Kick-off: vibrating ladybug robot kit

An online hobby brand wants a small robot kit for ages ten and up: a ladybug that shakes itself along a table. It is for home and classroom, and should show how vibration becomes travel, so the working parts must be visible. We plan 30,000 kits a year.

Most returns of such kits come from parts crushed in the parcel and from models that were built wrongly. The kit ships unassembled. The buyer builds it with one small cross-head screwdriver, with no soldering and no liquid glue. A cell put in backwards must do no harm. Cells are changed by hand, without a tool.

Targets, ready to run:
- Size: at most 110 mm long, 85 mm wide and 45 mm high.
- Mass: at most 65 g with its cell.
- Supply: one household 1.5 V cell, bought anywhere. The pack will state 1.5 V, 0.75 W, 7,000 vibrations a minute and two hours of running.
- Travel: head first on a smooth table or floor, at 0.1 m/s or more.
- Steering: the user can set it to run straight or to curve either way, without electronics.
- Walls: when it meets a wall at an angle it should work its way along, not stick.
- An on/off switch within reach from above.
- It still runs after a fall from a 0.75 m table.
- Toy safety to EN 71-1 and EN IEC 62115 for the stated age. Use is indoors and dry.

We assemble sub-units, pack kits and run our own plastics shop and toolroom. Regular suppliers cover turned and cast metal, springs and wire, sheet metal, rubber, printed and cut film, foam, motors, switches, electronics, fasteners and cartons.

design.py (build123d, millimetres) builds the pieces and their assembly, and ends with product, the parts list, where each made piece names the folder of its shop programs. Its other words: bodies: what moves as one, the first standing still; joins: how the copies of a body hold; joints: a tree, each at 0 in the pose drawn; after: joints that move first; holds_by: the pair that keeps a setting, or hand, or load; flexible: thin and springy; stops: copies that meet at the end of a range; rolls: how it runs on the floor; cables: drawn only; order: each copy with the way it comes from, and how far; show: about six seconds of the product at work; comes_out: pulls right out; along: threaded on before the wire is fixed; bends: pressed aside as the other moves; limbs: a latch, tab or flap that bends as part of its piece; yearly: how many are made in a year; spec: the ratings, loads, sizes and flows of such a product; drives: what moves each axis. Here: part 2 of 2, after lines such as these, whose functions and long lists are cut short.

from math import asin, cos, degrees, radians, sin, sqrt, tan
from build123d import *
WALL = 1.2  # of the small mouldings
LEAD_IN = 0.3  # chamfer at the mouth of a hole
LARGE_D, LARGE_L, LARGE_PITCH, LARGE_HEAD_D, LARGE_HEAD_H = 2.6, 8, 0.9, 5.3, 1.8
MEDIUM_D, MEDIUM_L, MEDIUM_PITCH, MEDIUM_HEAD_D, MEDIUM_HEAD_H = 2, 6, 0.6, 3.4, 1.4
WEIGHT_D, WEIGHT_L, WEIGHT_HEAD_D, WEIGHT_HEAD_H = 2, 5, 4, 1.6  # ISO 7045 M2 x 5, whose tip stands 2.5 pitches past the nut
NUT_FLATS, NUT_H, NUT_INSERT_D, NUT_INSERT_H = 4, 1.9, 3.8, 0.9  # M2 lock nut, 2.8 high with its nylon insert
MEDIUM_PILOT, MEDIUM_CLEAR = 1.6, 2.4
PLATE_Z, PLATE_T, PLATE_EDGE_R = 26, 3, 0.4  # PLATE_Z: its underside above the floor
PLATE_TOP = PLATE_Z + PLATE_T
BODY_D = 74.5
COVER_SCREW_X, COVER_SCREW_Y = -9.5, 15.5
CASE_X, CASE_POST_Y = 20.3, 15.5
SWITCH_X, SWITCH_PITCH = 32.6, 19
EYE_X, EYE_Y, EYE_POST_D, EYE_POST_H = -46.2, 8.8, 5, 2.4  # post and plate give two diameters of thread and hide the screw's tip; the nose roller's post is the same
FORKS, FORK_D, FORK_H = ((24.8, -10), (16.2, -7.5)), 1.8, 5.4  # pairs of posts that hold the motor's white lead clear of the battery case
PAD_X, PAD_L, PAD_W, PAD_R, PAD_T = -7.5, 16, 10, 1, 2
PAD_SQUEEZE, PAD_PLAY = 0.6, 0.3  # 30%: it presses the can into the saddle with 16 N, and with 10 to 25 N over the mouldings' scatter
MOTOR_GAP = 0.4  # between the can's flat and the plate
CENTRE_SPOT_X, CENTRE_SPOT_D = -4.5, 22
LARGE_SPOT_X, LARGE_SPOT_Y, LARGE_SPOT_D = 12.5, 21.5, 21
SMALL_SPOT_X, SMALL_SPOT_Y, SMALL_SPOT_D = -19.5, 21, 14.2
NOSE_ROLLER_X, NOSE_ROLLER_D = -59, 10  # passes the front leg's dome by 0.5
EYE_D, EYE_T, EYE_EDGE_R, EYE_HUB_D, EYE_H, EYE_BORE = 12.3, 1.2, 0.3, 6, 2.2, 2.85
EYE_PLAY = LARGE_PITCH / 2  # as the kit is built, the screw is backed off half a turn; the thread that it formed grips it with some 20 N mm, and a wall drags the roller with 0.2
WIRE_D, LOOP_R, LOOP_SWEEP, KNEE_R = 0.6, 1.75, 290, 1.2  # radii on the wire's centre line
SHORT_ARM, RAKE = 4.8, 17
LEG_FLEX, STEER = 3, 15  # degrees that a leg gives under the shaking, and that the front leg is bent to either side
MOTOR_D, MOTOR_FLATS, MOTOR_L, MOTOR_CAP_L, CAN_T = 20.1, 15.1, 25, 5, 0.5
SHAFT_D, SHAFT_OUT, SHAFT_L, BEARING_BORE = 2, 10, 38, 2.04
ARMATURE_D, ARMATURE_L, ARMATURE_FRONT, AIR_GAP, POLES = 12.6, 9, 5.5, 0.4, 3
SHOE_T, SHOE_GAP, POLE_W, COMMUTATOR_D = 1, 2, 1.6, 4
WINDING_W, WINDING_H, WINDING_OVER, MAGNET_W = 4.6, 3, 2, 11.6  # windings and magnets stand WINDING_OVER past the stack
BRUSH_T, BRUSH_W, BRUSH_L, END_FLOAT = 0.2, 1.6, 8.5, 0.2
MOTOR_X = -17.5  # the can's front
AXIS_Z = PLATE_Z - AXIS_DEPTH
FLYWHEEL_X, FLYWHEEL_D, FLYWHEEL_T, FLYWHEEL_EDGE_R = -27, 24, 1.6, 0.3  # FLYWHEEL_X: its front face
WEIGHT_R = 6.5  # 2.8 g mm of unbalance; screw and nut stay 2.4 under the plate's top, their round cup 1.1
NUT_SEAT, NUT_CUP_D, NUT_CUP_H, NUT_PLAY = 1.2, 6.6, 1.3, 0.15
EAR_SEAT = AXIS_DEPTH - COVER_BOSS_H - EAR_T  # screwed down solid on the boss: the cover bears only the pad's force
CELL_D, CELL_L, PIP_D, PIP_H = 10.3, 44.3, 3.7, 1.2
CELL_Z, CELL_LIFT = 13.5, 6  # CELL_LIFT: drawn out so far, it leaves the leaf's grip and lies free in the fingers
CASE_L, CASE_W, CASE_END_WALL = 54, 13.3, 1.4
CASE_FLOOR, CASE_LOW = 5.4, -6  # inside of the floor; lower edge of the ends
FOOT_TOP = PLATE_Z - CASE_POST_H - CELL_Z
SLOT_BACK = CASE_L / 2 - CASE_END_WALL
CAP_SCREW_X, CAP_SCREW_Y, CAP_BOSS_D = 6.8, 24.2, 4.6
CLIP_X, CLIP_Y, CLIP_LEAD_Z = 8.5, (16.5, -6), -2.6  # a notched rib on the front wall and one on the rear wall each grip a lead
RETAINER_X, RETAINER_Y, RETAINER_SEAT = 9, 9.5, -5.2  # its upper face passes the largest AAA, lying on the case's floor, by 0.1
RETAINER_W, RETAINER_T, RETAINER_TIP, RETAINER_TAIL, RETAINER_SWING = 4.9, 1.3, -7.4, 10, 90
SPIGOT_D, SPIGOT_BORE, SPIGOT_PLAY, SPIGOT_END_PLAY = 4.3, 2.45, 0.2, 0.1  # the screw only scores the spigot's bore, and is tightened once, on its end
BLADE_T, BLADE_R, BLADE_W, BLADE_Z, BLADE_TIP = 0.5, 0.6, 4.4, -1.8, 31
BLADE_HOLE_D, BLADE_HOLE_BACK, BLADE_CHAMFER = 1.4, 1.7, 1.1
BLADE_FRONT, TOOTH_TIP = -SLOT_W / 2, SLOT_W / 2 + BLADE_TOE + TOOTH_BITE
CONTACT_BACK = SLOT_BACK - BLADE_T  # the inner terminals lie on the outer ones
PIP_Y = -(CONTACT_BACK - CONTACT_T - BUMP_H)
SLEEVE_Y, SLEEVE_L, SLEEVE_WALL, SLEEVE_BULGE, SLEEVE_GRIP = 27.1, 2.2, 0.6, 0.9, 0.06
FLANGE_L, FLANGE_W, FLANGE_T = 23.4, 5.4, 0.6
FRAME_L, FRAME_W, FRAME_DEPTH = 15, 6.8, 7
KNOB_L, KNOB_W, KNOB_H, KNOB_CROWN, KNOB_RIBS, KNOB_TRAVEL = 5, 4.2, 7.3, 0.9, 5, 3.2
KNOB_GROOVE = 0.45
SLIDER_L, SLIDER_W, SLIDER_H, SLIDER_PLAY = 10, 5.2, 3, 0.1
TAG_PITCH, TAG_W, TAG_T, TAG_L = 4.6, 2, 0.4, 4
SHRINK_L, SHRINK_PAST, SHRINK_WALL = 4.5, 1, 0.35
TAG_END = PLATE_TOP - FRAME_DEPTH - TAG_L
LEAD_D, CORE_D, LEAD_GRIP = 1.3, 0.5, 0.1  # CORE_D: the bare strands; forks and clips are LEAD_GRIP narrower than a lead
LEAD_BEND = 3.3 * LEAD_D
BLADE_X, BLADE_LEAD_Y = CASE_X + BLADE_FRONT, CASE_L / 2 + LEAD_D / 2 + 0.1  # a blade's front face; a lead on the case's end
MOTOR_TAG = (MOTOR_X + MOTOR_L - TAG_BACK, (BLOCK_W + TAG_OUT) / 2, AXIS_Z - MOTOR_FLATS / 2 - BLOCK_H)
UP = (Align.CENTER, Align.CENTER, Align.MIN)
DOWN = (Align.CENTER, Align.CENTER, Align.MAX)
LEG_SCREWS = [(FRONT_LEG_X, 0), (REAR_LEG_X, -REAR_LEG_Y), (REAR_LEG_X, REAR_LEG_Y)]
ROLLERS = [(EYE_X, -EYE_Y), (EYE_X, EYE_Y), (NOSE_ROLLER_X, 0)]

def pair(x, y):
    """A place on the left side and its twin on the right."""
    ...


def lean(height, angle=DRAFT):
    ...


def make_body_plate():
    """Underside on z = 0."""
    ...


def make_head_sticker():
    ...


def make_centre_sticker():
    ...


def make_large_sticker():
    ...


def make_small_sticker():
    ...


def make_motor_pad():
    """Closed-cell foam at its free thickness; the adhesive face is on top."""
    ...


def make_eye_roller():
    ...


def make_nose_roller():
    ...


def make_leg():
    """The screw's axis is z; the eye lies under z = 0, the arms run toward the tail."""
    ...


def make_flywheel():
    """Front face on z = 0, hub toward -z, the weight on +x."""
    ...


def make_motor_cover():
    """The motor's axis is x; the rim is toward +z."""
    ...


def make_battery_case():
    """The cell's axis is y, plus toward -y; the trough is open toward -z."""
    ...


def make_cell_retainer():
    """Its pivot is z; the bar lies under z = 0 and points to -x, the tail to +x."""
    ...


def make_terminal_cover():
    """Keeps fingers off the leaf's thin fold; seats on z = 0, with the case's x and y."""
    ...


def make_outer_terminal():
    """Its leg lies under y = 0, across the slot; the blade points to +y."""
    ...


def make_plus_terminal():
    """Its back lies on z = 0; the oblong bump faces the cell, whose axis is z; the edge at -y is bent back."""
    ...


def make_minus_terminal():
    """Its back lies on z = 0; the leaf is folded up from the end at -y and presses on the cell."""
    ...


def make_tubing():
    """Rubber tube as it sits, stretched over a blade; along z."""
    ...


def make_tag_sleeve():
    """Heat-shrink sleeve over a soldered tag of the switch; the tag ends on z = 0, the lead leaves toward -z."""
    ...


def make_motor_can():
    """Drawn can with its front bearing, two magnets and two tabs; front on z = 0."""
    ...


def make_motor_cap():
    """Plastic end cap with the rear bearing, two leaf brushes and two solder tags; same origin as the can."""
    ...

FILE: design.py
def make_motor_rotor():
    """Shaft with a three-pole armature, its windings and the commutator; same origin as the can."""
    with BuildPart() as rotor:
        with Locations((0, 0, SHAFT_OUT)):
            Cylinder(SHAFT_D / 2, SHAFT_L, align=DOWN)
        chamfer(rotor.edges().filter_by(GeomType.CIRCLE), LEAD_IN)
        with BuildSketch(Plane.XY.offset(-ARMATURE_FRONT)):
            Circle(ARMATURE_D / 2)
            Circle(ARMATURE_D / 2 - SHOE_T, mode=Mode.SUBTRACT)
            with PolarLocations(ARMATURE_D / 2, POLES, start_angle=180 / POLES):
                Rectangle(4 * SHOE_T, SHOE_GAP, mode=Mode.SUBTRACT)
            with PolarLocations(0, POLES):
                Rectangle((ARMATURE_D - SHOE_T) / 2, POLE_W, align=(Align.MIN, Align.CENTER))
        extrude(amount=-ARMATURE_L)
        with Locations((0, 0, -CAN_T - END_FLOAT / 2)):
            Cylinder(COMMUTATOR_D / 2, MOTOR_L - CAN_T - WALL - END_FLOAT, align=DOWN)  # spacer and commutator
        with BuildSketch(Plane.YZ.offset(POLE_W)):
            with Locations((0, -ARMATURE_FRONT - ARMATURE_L / 2)):
                RectangleRounded(WINDING_W, ARMATURE_L + 2 * WINDING_OVER, WINDING_OVER)
        winding = extrude(amount=WINDING_H, mode=Mode.PRIVATE)
        with PolarLocations(0, POLES):
            add(winding)
    return rotor.part


def make_switch_frame():
    """Folded steel frame on its insulating base, with three solder tags; the knob slides along y."""
    with BuildPart() as frame:
        with Locations((0, 0, FLANGE_T)):
            Box(FRAME_W, FRAME_L, FRAME_DEPTH + FLANGE_T, align=DOWN)
        fillet(frame.edges().filter_by(Axis.Y).group_by(Axis.Z)[-1], FLANGE_T)
        Box(FLANGE_W, FLANGE_L, FLANGE_T, align=UP)
        Box(SLIDER_W + 2 * SLIDER_PLAY, SLIDER_L + KNOB_TRAVEL, SLIDER_H + 2 * SLIDER_PLAY, align=DOWN, mode=Mode.SUBTRACT)
        Box(KNOB_W + 2 * SLIDER_PLAY, KNOB_L + KNOB_TRAVEL + 2 * SLIDER_PLAY, FLANGE_T, align=UP, mode=Mode.SUBTRACT)
        with Locations(*pair(0, SWITCH_PITCH / 2)):
            Hole(MEDIUM_CLEAR / 2)
        with Locations((0, 0, -FRAME_DEPTH)):
            with GridLocations(0, TAG_PITCH, 1, 3):
                Box(TAG_W, TAG_T, TAG_L, align=DOWN)
    return frame.part


def make_switch_knob():
    """Ribbed knob on its slider, which runs under the flange."""
    pitch = KNOB_L / KNOB_RIBS
    with BuildPart() as knob:
        with BuildSketch(Plane.YZ):
            steps = [pitch / 2 * k - KNOB_L / 2 for k in range(2 * KNOB_RIBS + 1)]
            crown = [(y, KNOB_H - KNOB_CROWN * (2 * y / KNOB_L) ** 2 - KNOB_GROOVE * (k % 2 == 0)) for k, y in enumerate(steps)]
            Polygon((-KNOB_L / 2, -SLIDER_PLAY), (KNOB_L / 2, -SLIDER_PLAY), *reversed(crown), align=None)
        extrude(amount=KNOB_W / 2, both=True)
        with Locations((0, 0, -SLIDER_PLAY)):
            Box(SLIDER_W, SLIDER_L, SLIDER_H, align=DOWN)
    return knob.part


def make_cell():
    """AAA, minus end on z = 0."""
    with BuildPart() as cell:
        Cylinder(CELL_D / 2, CELL_L - PIP_H, align=UP)
        chamfer(cell.edges().filter_by(GeomType.CIRCLE), 0.4)
        Cylinder(PIP_D / 2, CELL_L, align=UP)
    return cell.part


def pan_head_screw(d, length, head_d, head_h, tip_d, tip_l):
    """Cross-recessed; the head bears on z = 0."""
    with BuildPart() as screw:
        with BuildSketch(Plane.XZ):
            with BuildLine():
                Polyline((0, head_h), (0, -length), (tip_d / 2, -length), (d / 2, tip_l - length), (d / 2, 0), (head_d / 2, 0), (head_d / 2, 0.45 * head_h))
                ThreePointArc((head_d / 2, 0.45 * head_h), (0.41 * head_d, 0.8 * head_h), (0.25 * head_d, head_h))
                Line((0.25 * head_d, head_h), (0, head_h))
            make_face()
        revolve(axis=Axis.Z)
        with BuildSketch(Plane.XZ):
            Polygon((-0.08 * head_d, 0.25 * head_h), (0.08 * head_d, 0.25 * head_h), (0.29 * head_d, head_h), (-0.29 * head_d, head_h), align=None)
        wing = extrude(amount=0.06 * head_d, both=True, mode=Mode.PRIVATE)
        for angle in (0, 90):
            add(wing, rotation=(0, 0, angle), mode=Mode.SUBTRACT)
    return screw.part


def make_large_screw():
    return pan_head_screw(LARGE_D, LARGE_L, LARGE_HEAD_D, LARGE_HEAD_H, 1.5, 1.6)


def make_medium_screw():
    return pan_head_screw(MEDIUM_D, MEDIUM_L, MEDIUM_HEAD_D, MEDIUM_HEAD_H, 1.2, 1)


def make_weight_screw():
    return pan_head_screw(WEIGHT_D, WEIGHT_L, WEIGHT_HEAD_D, WEIGHT_HEAD_H, 1.5, 0.25)


def make_weight_nut():
    with BuildPart() as nut:
        with BuildSketch():
            RegularPolygon(NUT_FLATS / 2, 6, major_radius=False, rotation=30)
        extrude(amount=NUT_H)
        with Locations((0, 0, NUT_H)):
            Cone(NUT_INSERT_D / 2, NUT_INSERT_D / 2 - NUT_INSERT_H / 2, NUT_INSERT_H, align=UP)
        Hole(WEIGHT_D / 2)
    return nut.part


def on_shaft(x):
    """A frame on the motor's axis whose z points to the head and whose y points to the floor."""
    return Plane((x, 0, AXIS_Z), x_dir=(0, 1, 0), z_dir=(-1, 0, 0)).location


def in_case(y, way):
    """A frame on the cell's axis whose z points along y, one way or the other, and whose y points up."""
    return Plane((CASE_X, y, CELL_Z), x_dir=(-way, 0, 0), z_dir=(0, way, 0)).location


if __name__ == "__main__":
    case = Pos(CASE_X, 0, CELL_Z)
    from_below = Rot(180, 0, 0)
    leg, eye, blade, tubing = make_leg(), make_eye_roller(), make_outer_terminal(), make_tubing()
    tag_sleeve = make_tag_sleeve()
    large_spot, small_spot = make_large_sticker(), make_small_sticker()
    large, medium = make_large_screw(), make_medium_screw()
    eye_seat = PLATE_TOP + EYE_POST_H
    assembly = Compound(children=[
        Pos(0, 0, PLATE_Z) * make_body_plate(),  # Body plate-1
        Pos(0, 0, PLATE_TOP) * make_head_sticker(),  # Head sticker-1
        Pos(CENTRE_SPOT_X, 0, PLATE_TOP) * make_centre_sticker(),  # Centre sticker-1
        *[Pos(x, y, PLATE_TOP) * large_spot for x, y in pair(LARGE_SPOT_X, LARGE_SPOT_Y)],  # Large sticker
        *[Pos(x, y, PLATE_TOP) * small_spot for x, y in pair(SMALL_SPOT_X, SMALL_SPOT_Y)],  # Small sticker
        *[Pos(x, y, eye_seat + EYE_H / 2) * eye for x, y in pair(EYE_X, EYE_Y)],  # Eye roller
        Pos(NOSE_ROLLER_X, 0, eye_seat + EYE_H / 2) * make_nose_roller(),  # Nose roller-1
        *[Pos(x, y, PLATE_Z) * leg for x, y in LEG_SCREWS],  # Leg
        on_shaft(MOTOR_X) * make_motor_can(),  # Motor can-1
        on_shaft(MOTOR_X) * make_motor_cap(),  # Motor end cap-1
        on_shaft(MOTOR_X) * make_motor_rotor(),  # Motor rotor-1
        on_shaft(FLYWHEEL_X) * make_flywheel(),  # Flywheel-1
        on_shaft(FLYWHEEL_X) * Pos(WEIGHT_R, 0, 0) * make_weight_screw(),  # Weight screw-1
        on_shaft(FLYWHEEL_X) * Pos(WEIGHT_R, 0, -NUT_SEAT) * from_below * make_weight_nut(),  # Weight nut-1
        Pos(PAD_X, 0, PLATE_Z - MOTOR_GAP - PAD_SQUEEZE) * make_motor_pad(),  # Motor pad-1
        Pos(0, 0, AXIS_Z) * make_motor_cover(),  # Motor cover-1
        Pos(SWITCH_X, 0, PLATE_TOP) * make_switch_frame(),  # Switch frame-1
        Pos(SWITCH_X, KNOB_TRAVEL / 2, PLATE_TOP) * make_switch_knob(),  # Switch knob-1
        *[Pos(SWITCH_X, y, TAG_END) * tag_sleeve for y in (0, -TAG_PITCH)],  # Tag sleeve
        case * make_battery_case(),  # Battery case-1
        *[case * Pos(0, way * SLOT_BACK, BLADE_Z) * Rot(90 - 90 * way, 0, 0) * blade for way in (-1, 1)],  # Outer terminal
        in_case(-CONTACT_BACK, 1) * make_plus_terminal(),  # Plus terminal-1
        in_case(CONTACT_BACK, -1) * make_minus_terminal(),  # Minus terminal-1
        case * Pos(0, 0, CASE_LOW) * make_terminal_cover(),  # Terminal cover-1
        *[Pos(BLADE_FRONT + BLADE_T / 2, 0, BLADE_Z) * in_case(way * SLEEVE_Y, way) * Rot(0, 0, -90) * tubing for way in (-1, 1)],  # Tubing
        in_case(PIP_Y + CELL_L, -1) * make_cell(),  # Cell-1
        case * Pos(RETAINER_X, RETAINER_Y, RETAINER_SEAT) * make_cell_retainer(),  # Cell retainer-1
        *[Pos(x, y, PLATE_Z - WIRE_D) * from_below * large for x, y in LEG_SCREWS],  # Large screw
        *[Pos(x, y, eye_seat + EYE_H + EYE_PLAY) * large for x, y in ROLLERS],  # Large screw
        *[Pos(x, y, AXIS_Z + EAR_SEAT) * from_below * large for x, y in pair(COVER_SCREW_X, COVER_SCREW_Y)],  # Large screw
        case * Pos(RETAINER_X, RETAINER_Y, RETAINER_SEAT - RETAINER_T - SPIGOT_END_PLAY) * from_below * large,  # Large screw-9
        *[Pos(x, y, PLATE_TOP + FLANGE_T) * medium for x, y in pair(SWITCH_X, SWITCH_PITCH / 2)],  # Medium screw
        *[case * Pos(x, y, FOOT_TOP - WALL) * from_below * medium for x, y in pair(0, CASE_POST_Y)],  # Medium screw
        case * Pos(CAP_SCREW_X, CAP_SCREW_Y, CASE_LOW - WALL) * from_below * medium,  # Medium screw-5
    ])

MOTOR = "brushed DC motor FA-130 with side terminals, 1.5 V, 8500 rpm"
SWITCH = "slide switch SPDT 3 A, flange with holes 19 mm apart"
UPWARD, DOWNWARD, FORWARD, REARWARD, LEFT, RIGHT = [0, 0, 1], [0, 0, -1], [-1, 0, 0], [1, 0, 0], [0, -1, 0], [0, 1, 0]


def tapping(name, d, length, pitch, finish, grams):
    return {"bought": f"{name} tapping screw for plastics {d} x {length}, cross recess", "material": "steel", "finish": finish, "grams": grams,
            "threads": [{"male": True, "d": d, "pitch": -pitch, "from": [0, 0, 0], "to": [0, 0, -length]}]}


def copies(name, *numbers):
    return [f"{name}-{n}" for n in numbers]


def lead(finish, *way, d=LEAD_D):
    return {"d": d, "finish": finish, "through": [["body", list(point), direction] for point, direction in way]}


def bare_end(way):
    """The stripped end of the left (-1) or right (1) blade's lead: under the tubing, through the hole and laid over."""
    middle, hole, off = BLADE_X + BLADE_T / 2, BLADE_TIP - BLADE_HOLE_BACK, (BLADE_T + CORE_D) / 2
    return lead("tin", ((middle - way * off, way * BLADE_LEAD_Y, LEAD_Z), [0, way, 0]), ((middle, way * hole, LEAD_Z), [way, way, 0]), ((middle + way * off, way * BLADE_TIP, LEAD_Z), [0, way, 0]), d=CORE_D)


def shake(turns, flex, seconds, **eyes):
    return {"move": {"flywheel": 360 * turns, "roll": STRIDE * turns, "left leg": flex, "right leg": flex, **{f"{side} eye": angle for side, angle in eyes.items()}}, "seconds": seconds, "steady": True}


LEGS = [("front leg", REARWARD, [-STEER, STEER]), ("left leg", LEFT, [0, LEG_FLEX]), ("right leg", LEFT, [0, LEG_FLEX])]
STRIDE = 1.5  # forward travel for one turn of the flywheel: 2.8 g mm of unbalance shake with 1.5 N, about two and a half times the robot's weight
TAG_X, TAG_Y, TAG_Z = MOTOR_TAG
LEAD_Z, FORK_Z, CLIP_Z, LANE_X = CELL_Z + BLADE_Z, PLATE_Z - FORK_H / 2, CELL_Z + CLIP_LEAD_Z, CASE_X - CLIP_X
LOOP_Z = TAG_END - SHRINK_PAST
STICKERS = ["Head sticker-1", "Centre sticker-1", *copies("Large sticker", 1, 2), *copies("Small sticker", 1, 2)]

product = {
    "name": "Vibrating ladybug robot kit",
    "yearly": 30000,  # an estimate
    "pieces": {
        "Body plate": {"folder": "body_plate", "material": "ABS", "finish": "#f01c1c plastic"},
        "Head sticker": {"folder": "head_sticker", "material": "PVC", "finish": "#2e3638 plastic"},
        "Centre sticker": {"folder": "centre_sticker", "material": "PVC", "finish": "#2e3638 plastic"},
        "Large sticker": {"folder": "large_sticker", "material": "PVC", "finish": "#2e3638 plastic"},
        "Small sticker": {"folder": "small_sticker", "material": "PVC", "finish": "#2e3638 plastic"},
        "Eye roller": {"folder": "eye_roller", "material": "acetal (POM)", "finish": "#ecebe2 plastic"},
        "Nose roller": {"folder": "nose_roller", "material": "acetal (POM)", "finish": "#ecebe2 plastic"},
        "Leg": {"folder": "leg", "material": "stainless spring steel 301", "finish": "stainless steel", "flexible": True},
        "Flywheel": {"folder": "flywheel", "material": "acetal (POM)", "finish": "#d8d2bc plastic"},
        "Motor cover": {"folder": "motor_cover", "material": "PC", "finish": "clear"},
        "Motor pad": {"folder": "motor_pad", "material": "foam", "finish": "black rubber"},  # closed-cell polyethylene, 0.1 MPa at 30%
        "Battery case": {"folder": "battery_case", "material": "ABS", "finish": "#aab2ae plastic"},
        "Terminal cover": {"folder": "terminal_cover", "material": "ABS", "finish": "#aab2ae plastic"},
        "Cell retainer": {"folder": "cell_retainer", "material": "PC", "finish": "clear", "flexible": True},
        "Outer terminal": {"folder": "outer_terminal", "material": "brass C260", "finish": "nickel"},
        "Plus terminal": {"folder": "plus_terminal", "material": "brass C260", "finish": "nickel"},
        "Minus terminal": {"folder": "minus_terminal", "material": "stainless spring steel 301", "finish": "nickel", "flexible": True},
        "Motor can": {"bought": MOTOR, "material": "steel", "finish": "zinc steel", "grams": 9.8},
        "Motor end cap": {"bought": MOTOR, "material": "PA6", "finish": "#e6dfb8 plastic", "grams": 1.2},
        "Motor rotor": {"bought": MOTOR, "material": "steel", "finish": "steel", "grams": 5.6},
        "Switch frame": {"bought": SWITCH, "material": "steel", "finish": "blackened steel", "grams": 1.5},
        "Switch knob": {"bought": SWITCH, "material": "acetal (POM)", "finish": "black plastic", "grams": 0.3},
        "Cell": {"bought": "CELL AAA alkaline 1.5 V 1.1 Ah", "material": "steel", "finish": "black paint", "grams": 11.3},
        "Tubing": {"bought": "rubber tubing 2.5 x 4.5, cut to length", "material": "rubber", "finish": "black rubber", "grams": 0.04},
        "Tag sleeve": {"bought": "heat-shrink sleeve 2.4, cut to length", "material": "rubber", "finish": "black rubber", "grams": 0.02},  # polyolefin
        "Large screw": tapping("binding head", LARGE_D, LARGE_L, LARGE_PITCH, "blackened steel", 0.43),
        "Medium screw": tapping("pan head", MEDIUM_D, MEDIUM_L, MEDIUM_PITCH, "zinc steel", 0.17),
        "Weight screw": {"bought": "ISO7045 M2x5"},
        "Weight nut": {"bought": "nylon-insert lock nut M2, 4 across flats, 2.8 high", "material": "steel", "finish": "zinc steel", "grams": 0.17,
                       "threads": [{"male": False, "d": WEIGHT_D, "pitch": 0.4, "from": [0, 0, 0], "to": [0, 0, NUT_H + NUT_INSERT_H]}]},
    },
    "bodies": {
        "body": ["Body plate-1"],
        "rotor": ["Motor rotor-1", "Flywheel-1", "Weight screw-1", "Weight nut-1"],
        "left eye": ["Eye roller-1"],
        "right eye": ["Eye roller-2"],
        "nose roller": ["Nose roller-1"],
        "knob": ["Switch knob-1"],
        "retainer": ["Cell retainer-1"],
        "cell": ["Cell-1"],
    },
    "joins": [
        *[[sticker, "Body plate-1", "glue"] for sticker in (*STICKERS, "Motor pad-1")],  # self-adhesive
        ["Flywheel-1", "Motor rotor-1", "press"],  # on three ribs, down to the bore's floor
        *[[terminal, "Battery case-1", "press"] for terminal in ("Plus terminal-1", "Minus terminal-1", *copies("Outer terminal", 1, 2))],  # barbed
        *[[f"Tubing-{n}", f"Outer terminal-{n}", "press"] for n in (1, 2)],  # stretched over blade and lead
        *[[f"Tag sleeve-{n}", "Switch frame-1", "press"] for n in (1, 2)],  # shrunk on with heat
    ],
    "joints": [
        {"name": "flywheel", "type": "hinge", "on": "body", "moves": "rotor", "at": [FLYWHEEL_X, 0, AXIS_Z], "axis": REARWARD},
        # Each roller runs loose on its screw's thread, and also wobbles and lifts within that play
        *[{"name": name, "type": "hinge", "on": "body", "moves": name, "at": [x, y, PLATE_TOP + EYE_POST_H], "axis": UPWARD} for name, (x, y) in zip(("left eye", "right eye", "nose roller"), ROLLERS)],
        {"name": "switch", "type": "slide", "on": "body", "moves": "knob", "at": [SWITCH_X, 0, PLATE_TOP], "axis": LEFT, "range": [0, KNOB_TRAVEL]},  # 0 is off; its own detent holds either end
        {"name": "retainer", "type": "hinge", "on": "body", "moves": "retainer", "at": [CASE_X + RETAINER_X, RETAINER_Y, CELL_Z + RETAINER_SEAT], "axis": UPWARD, "range": [0, RETAINER_SWING],
         "holds_by": ["Cell retainer-1", "Battery case-1"]},  # 0 is shut
        {"name": "cell", "type": "slide", "on": "body", "moves": "cell", "at": [CASE_X, 0, CELL_Z], "axis": DOWNWARD, "range": [0, CELL_LIFT], "comes_out": True,
         "after": {"retainer": RETAINER_SWING}, "holds_by": ["Minus terminal-1", "Cell-1"]},
    ],
    "stops": [*[{"joint": "switch", "at": at, "between": ["Switch knob-1", "Switch frame-1"]} for at in (0, KNOB_TRAVEL)],
              *[{"joint": "retainer", "at": at, "between": ["Cell retainer-1", "Battery case-1"]} for at in (0, RETAINER_SWING)]],
    "bends": [["Cell retainer-1", "Battery case-1"]],
    "drives": [{"joint": "flywheel", "by": ["Motor can-1", "Motor rotor-1"], "rated": 0.0005, "peak": 0.0025, "speed": 7000 * 6}],
    # The front leg flexes like the others; its range here is the lasting bend that a hand gives it to steer (right for a left turn), and bent toward the tail it slows the robot
    "limbs": [{"name": name, "of": f"Leg-{n}", "box": [[SHORT_ARM - WIRE_D, -WIRE_D, -PLATE_Z], [SHORT_ARM + PLATE_Z / 2, WIRE_D, -KNEE_R]],
               "at": [x + SHORT_ARM + lean(KNEE_R, RAKE), y, PLATE_Z - KNEE_R], "axis": axis, "range": span} for n, ((name, axis, span), (x, y)) in enumerate(zip(LEGS, LEG_SCREWS), 1)],
    "rolls": {"along": FORWARD, "wheels": []},  # it has no wheels: it slips forward on its feet, 1 to 2 mm for each turn of the flywheel
    # One rail: 1.5 V from the AAA cell, 0.5 A running and 2.1 A stalled, in leads of 0.2 mm2. There is no driver, sensor or fuse.
    # Plus terminal, left blade, white lead, common tag of the switch (3 A; the only stop), its left tag, white lead, motor, black lead, right blade, minus terminal.
    # The leads come soldered to motor and switch, and the kit has no plugs: their two bare ends are twisted through the blades' holes. Forks on the plate and clips on the case grip all three.
    "cables": [
        lead("white plastic", ((BLADE_X + BLADE_T, -BLADE_LEAD_Y, LEAD_Z), [1, 0, 0.1]), ((CASE_X + CASE_W / 2, -BLADE_LEAD_Y, CELL_Z - 0.7), [1, 0, 0.1]),
             ((CASE_X + CASE_W / 2 + LEAD_BEND, LEAD_BEND - BLADE_LEAD_Y, CELL_Z), RIGHT), ((CASE_X + CLIP_X, CLIP_Y[1], CLIP_Z), RIGHT), ((SWITCH_X, 0, LOOP_Z), UPWARD), ((SWITCH_X, 0, TAG_END), UPWARD)),
        lead("white plastic", ((SWITCH_X, -TAG_PITCH, TAG_END), DOWNWARD), ((SWITCH_X, -TAG_PITCH, LOOP_Z), DOWNWARD), ((SWITCH_X, -TAG_PITCH - LEAD_BEND, LOOP_Z - LEAD_BEND), LEFT),
             ((SWITCH_X, -TAG_PITCH - 2 * LEAD_BEND, LOOP_Z), UPWARD), *[((x, y, FORK_Z), FORWARD) for x, y in FORKS],
             ((LANE_X, -TAG_Y - 1.7, FORK_Z - LEAD_BEND), [0, 0.2, -1]), ((LANE_X, -TAG_Y - 0.4, TAG_Z + LEAD_BEND), [0, 0.2, -1]), ((LANE_X - LEAD_BEND, -TAG_Y, TAG_Z), FORWARD), ((TAG_X, -TAG_Y, TAG_Z), FORWARD)),
        lead("black plastic", ((TAG_X, TAG_Y, TAG_Z), REARWARD), ((LANE_X - LEAD_BEND, TAG_Y, TAG_Z), REARWARD), ((LANE_X, TAG_Y + LEAD_BEND, TAG_Z + 0.5), [0, 1, 0.3]), ((LANE_X, CLIP_Y[0], CLIP_Z), RIGHT),
             ((CASE_X - CASE_W / 2 - LEAD_BEND, BLADE_LEAD_Y - LEAD_BEND, LEAD_Z), RIGHT), ((CASE_X - CASE_W / 2, BLADE_LEAD_Y, LEAD_Z), REARWARD), ((BLADE_X, BLADE_LEAD_Y, LEAD_Z), REARWARD)),
        bare_end(-1), bare_end(1),
    ],
    # The top is finished first; turned over, the plate then stands on its rollers' screws and knob, and the flywheel clears the bench.
    # Switch and motor come wired to each other and go in one after the other: one hand holds the motor while the switch is screwed down.
    # The white lead is pressed into its forks, and the legs go on, before the battery case covers them. The bare ends are twisted on before the tubing.
    "order": [
        {"put": ["Body plate-1"]},
        {"put": STICKERS, "from": UPWARD, "travel": 10},
        {"put": [*copies("Eye roller", 1, 2), "Nose roller-1"], "from": UPWARD, "travel": 10},
        {"put": copies("Large screw", 4, 5, 6), "from": UPWARD, "travel": 15},
        {"group": "drive", "steps": [
            {"put": ["Motor can-1", "Motor end cap-1", "Motor rotor-1"]},
            {"group": "weight", "steps": [
                {"put": ["Flywheel-1"]},
                {"put": ["Weight nut-1"], "from": REARWARD, "travel": 8},
                {"put": ["Weight screw-1"], "from": FORWARD, "travel": 8}]},
            {"put": ["@weight"], "from": FORWARD, "travel": 12}]},
        {"group": "switch", "steps": [
            {"put": ["Switch frame-1", "Switch knob-1"]},
            {"put": copies("Tag sleeve", 1, 2), "from": DOWNWARD, "travel": 6}]},
        {"put": ["@switch"], "from": UPWARD, "travel": 18},
        {"put": copies("Medium screw", 1, 2), "from": UPWARD, "travel": 15},
        {"put": ["Motor pad-1"], "from": DOWNWARD, "travel": 10},
        {"put": ["@drive"], "from": DOWNWARD, "travel": 30},
        {"put": ["Motor cover-1"], "from": DOWNWARD, "travel": 30},
        {"put": copies("Large screw", 7, 8), "from": DOWNWARD, "travel": 25},
        {"put": copies("Leg", 1, 2, 3), "from": DOWNWARD, "travel": 25},
        {"put": copies("Large screw", 1, 2, 3), "from": DOWNWARD, "travel": 35},
        {"group": "supply", "steps": [
            {"put": ["Battery case-1"]},
            {"put": copies("Outer terminal", 1, 2), "from": DOWNWARD, "travel": 15},
            {"put": ["Plus terminal-1", "Minus terminal-1"], "from": DOWNWARD, "travel": 15},
            {"put": ["Terminal cover-1"], "from": DOWNWARD, "travel": 10},
            {"put": ["Medium screw-5"], "from": DOWNWARD, "travel": 12}]},
        {"put": ["@supply"], "from": DOWNWARD, "travel": 25},
        {"put": copies("Medium screw", 3, 4), "from": DOWNWARD, "travel": 28},
        {"put": ["Tubing-1"], "from": LEFT, "travel": 12},
        {"put": ["Tubing-2"], "from": RIGHT, "travel": 12},
        {"put": ["Cell-1"], "from": DOWNWARD, "travel": 22},
        {"put": ["Cell retainer-1"], "from": DOWNWARD, "travel": 15},
        {"put": ["Large screw-9"], "from": DOWNWARD, "travel": 22},  # for good: later cells go in with the retainer swung aside
    ],
    "show": [
        {"move": {"switch": KNOB_TRAVEL}, "seconds": 0.4},
        *[shake(k / 2 - 1 / 4, LEG_FLEX * (k % 2), 0.09, left=30 * min(k, 24), right=-30 * max(k - 24, 0)) for k in range(1, 49)],
        {"move": {"switch": 0}, "seconds": 0.4},
        *[{"move": {"front leg": angle}, "seconds": 0.4} for angle in (STEER, -STEER, 0)],
        *[{"move": {"retainer": angle}, "seconds": 0.4} for angle in (RETAINER_SWING, 0)],
    ],
    "spec": {"size": [105, BODY_D, 37], "grams": 62, "volts": 1.5, "watts": 0.75, "run_hours": 2, "rpm": 7000},
}
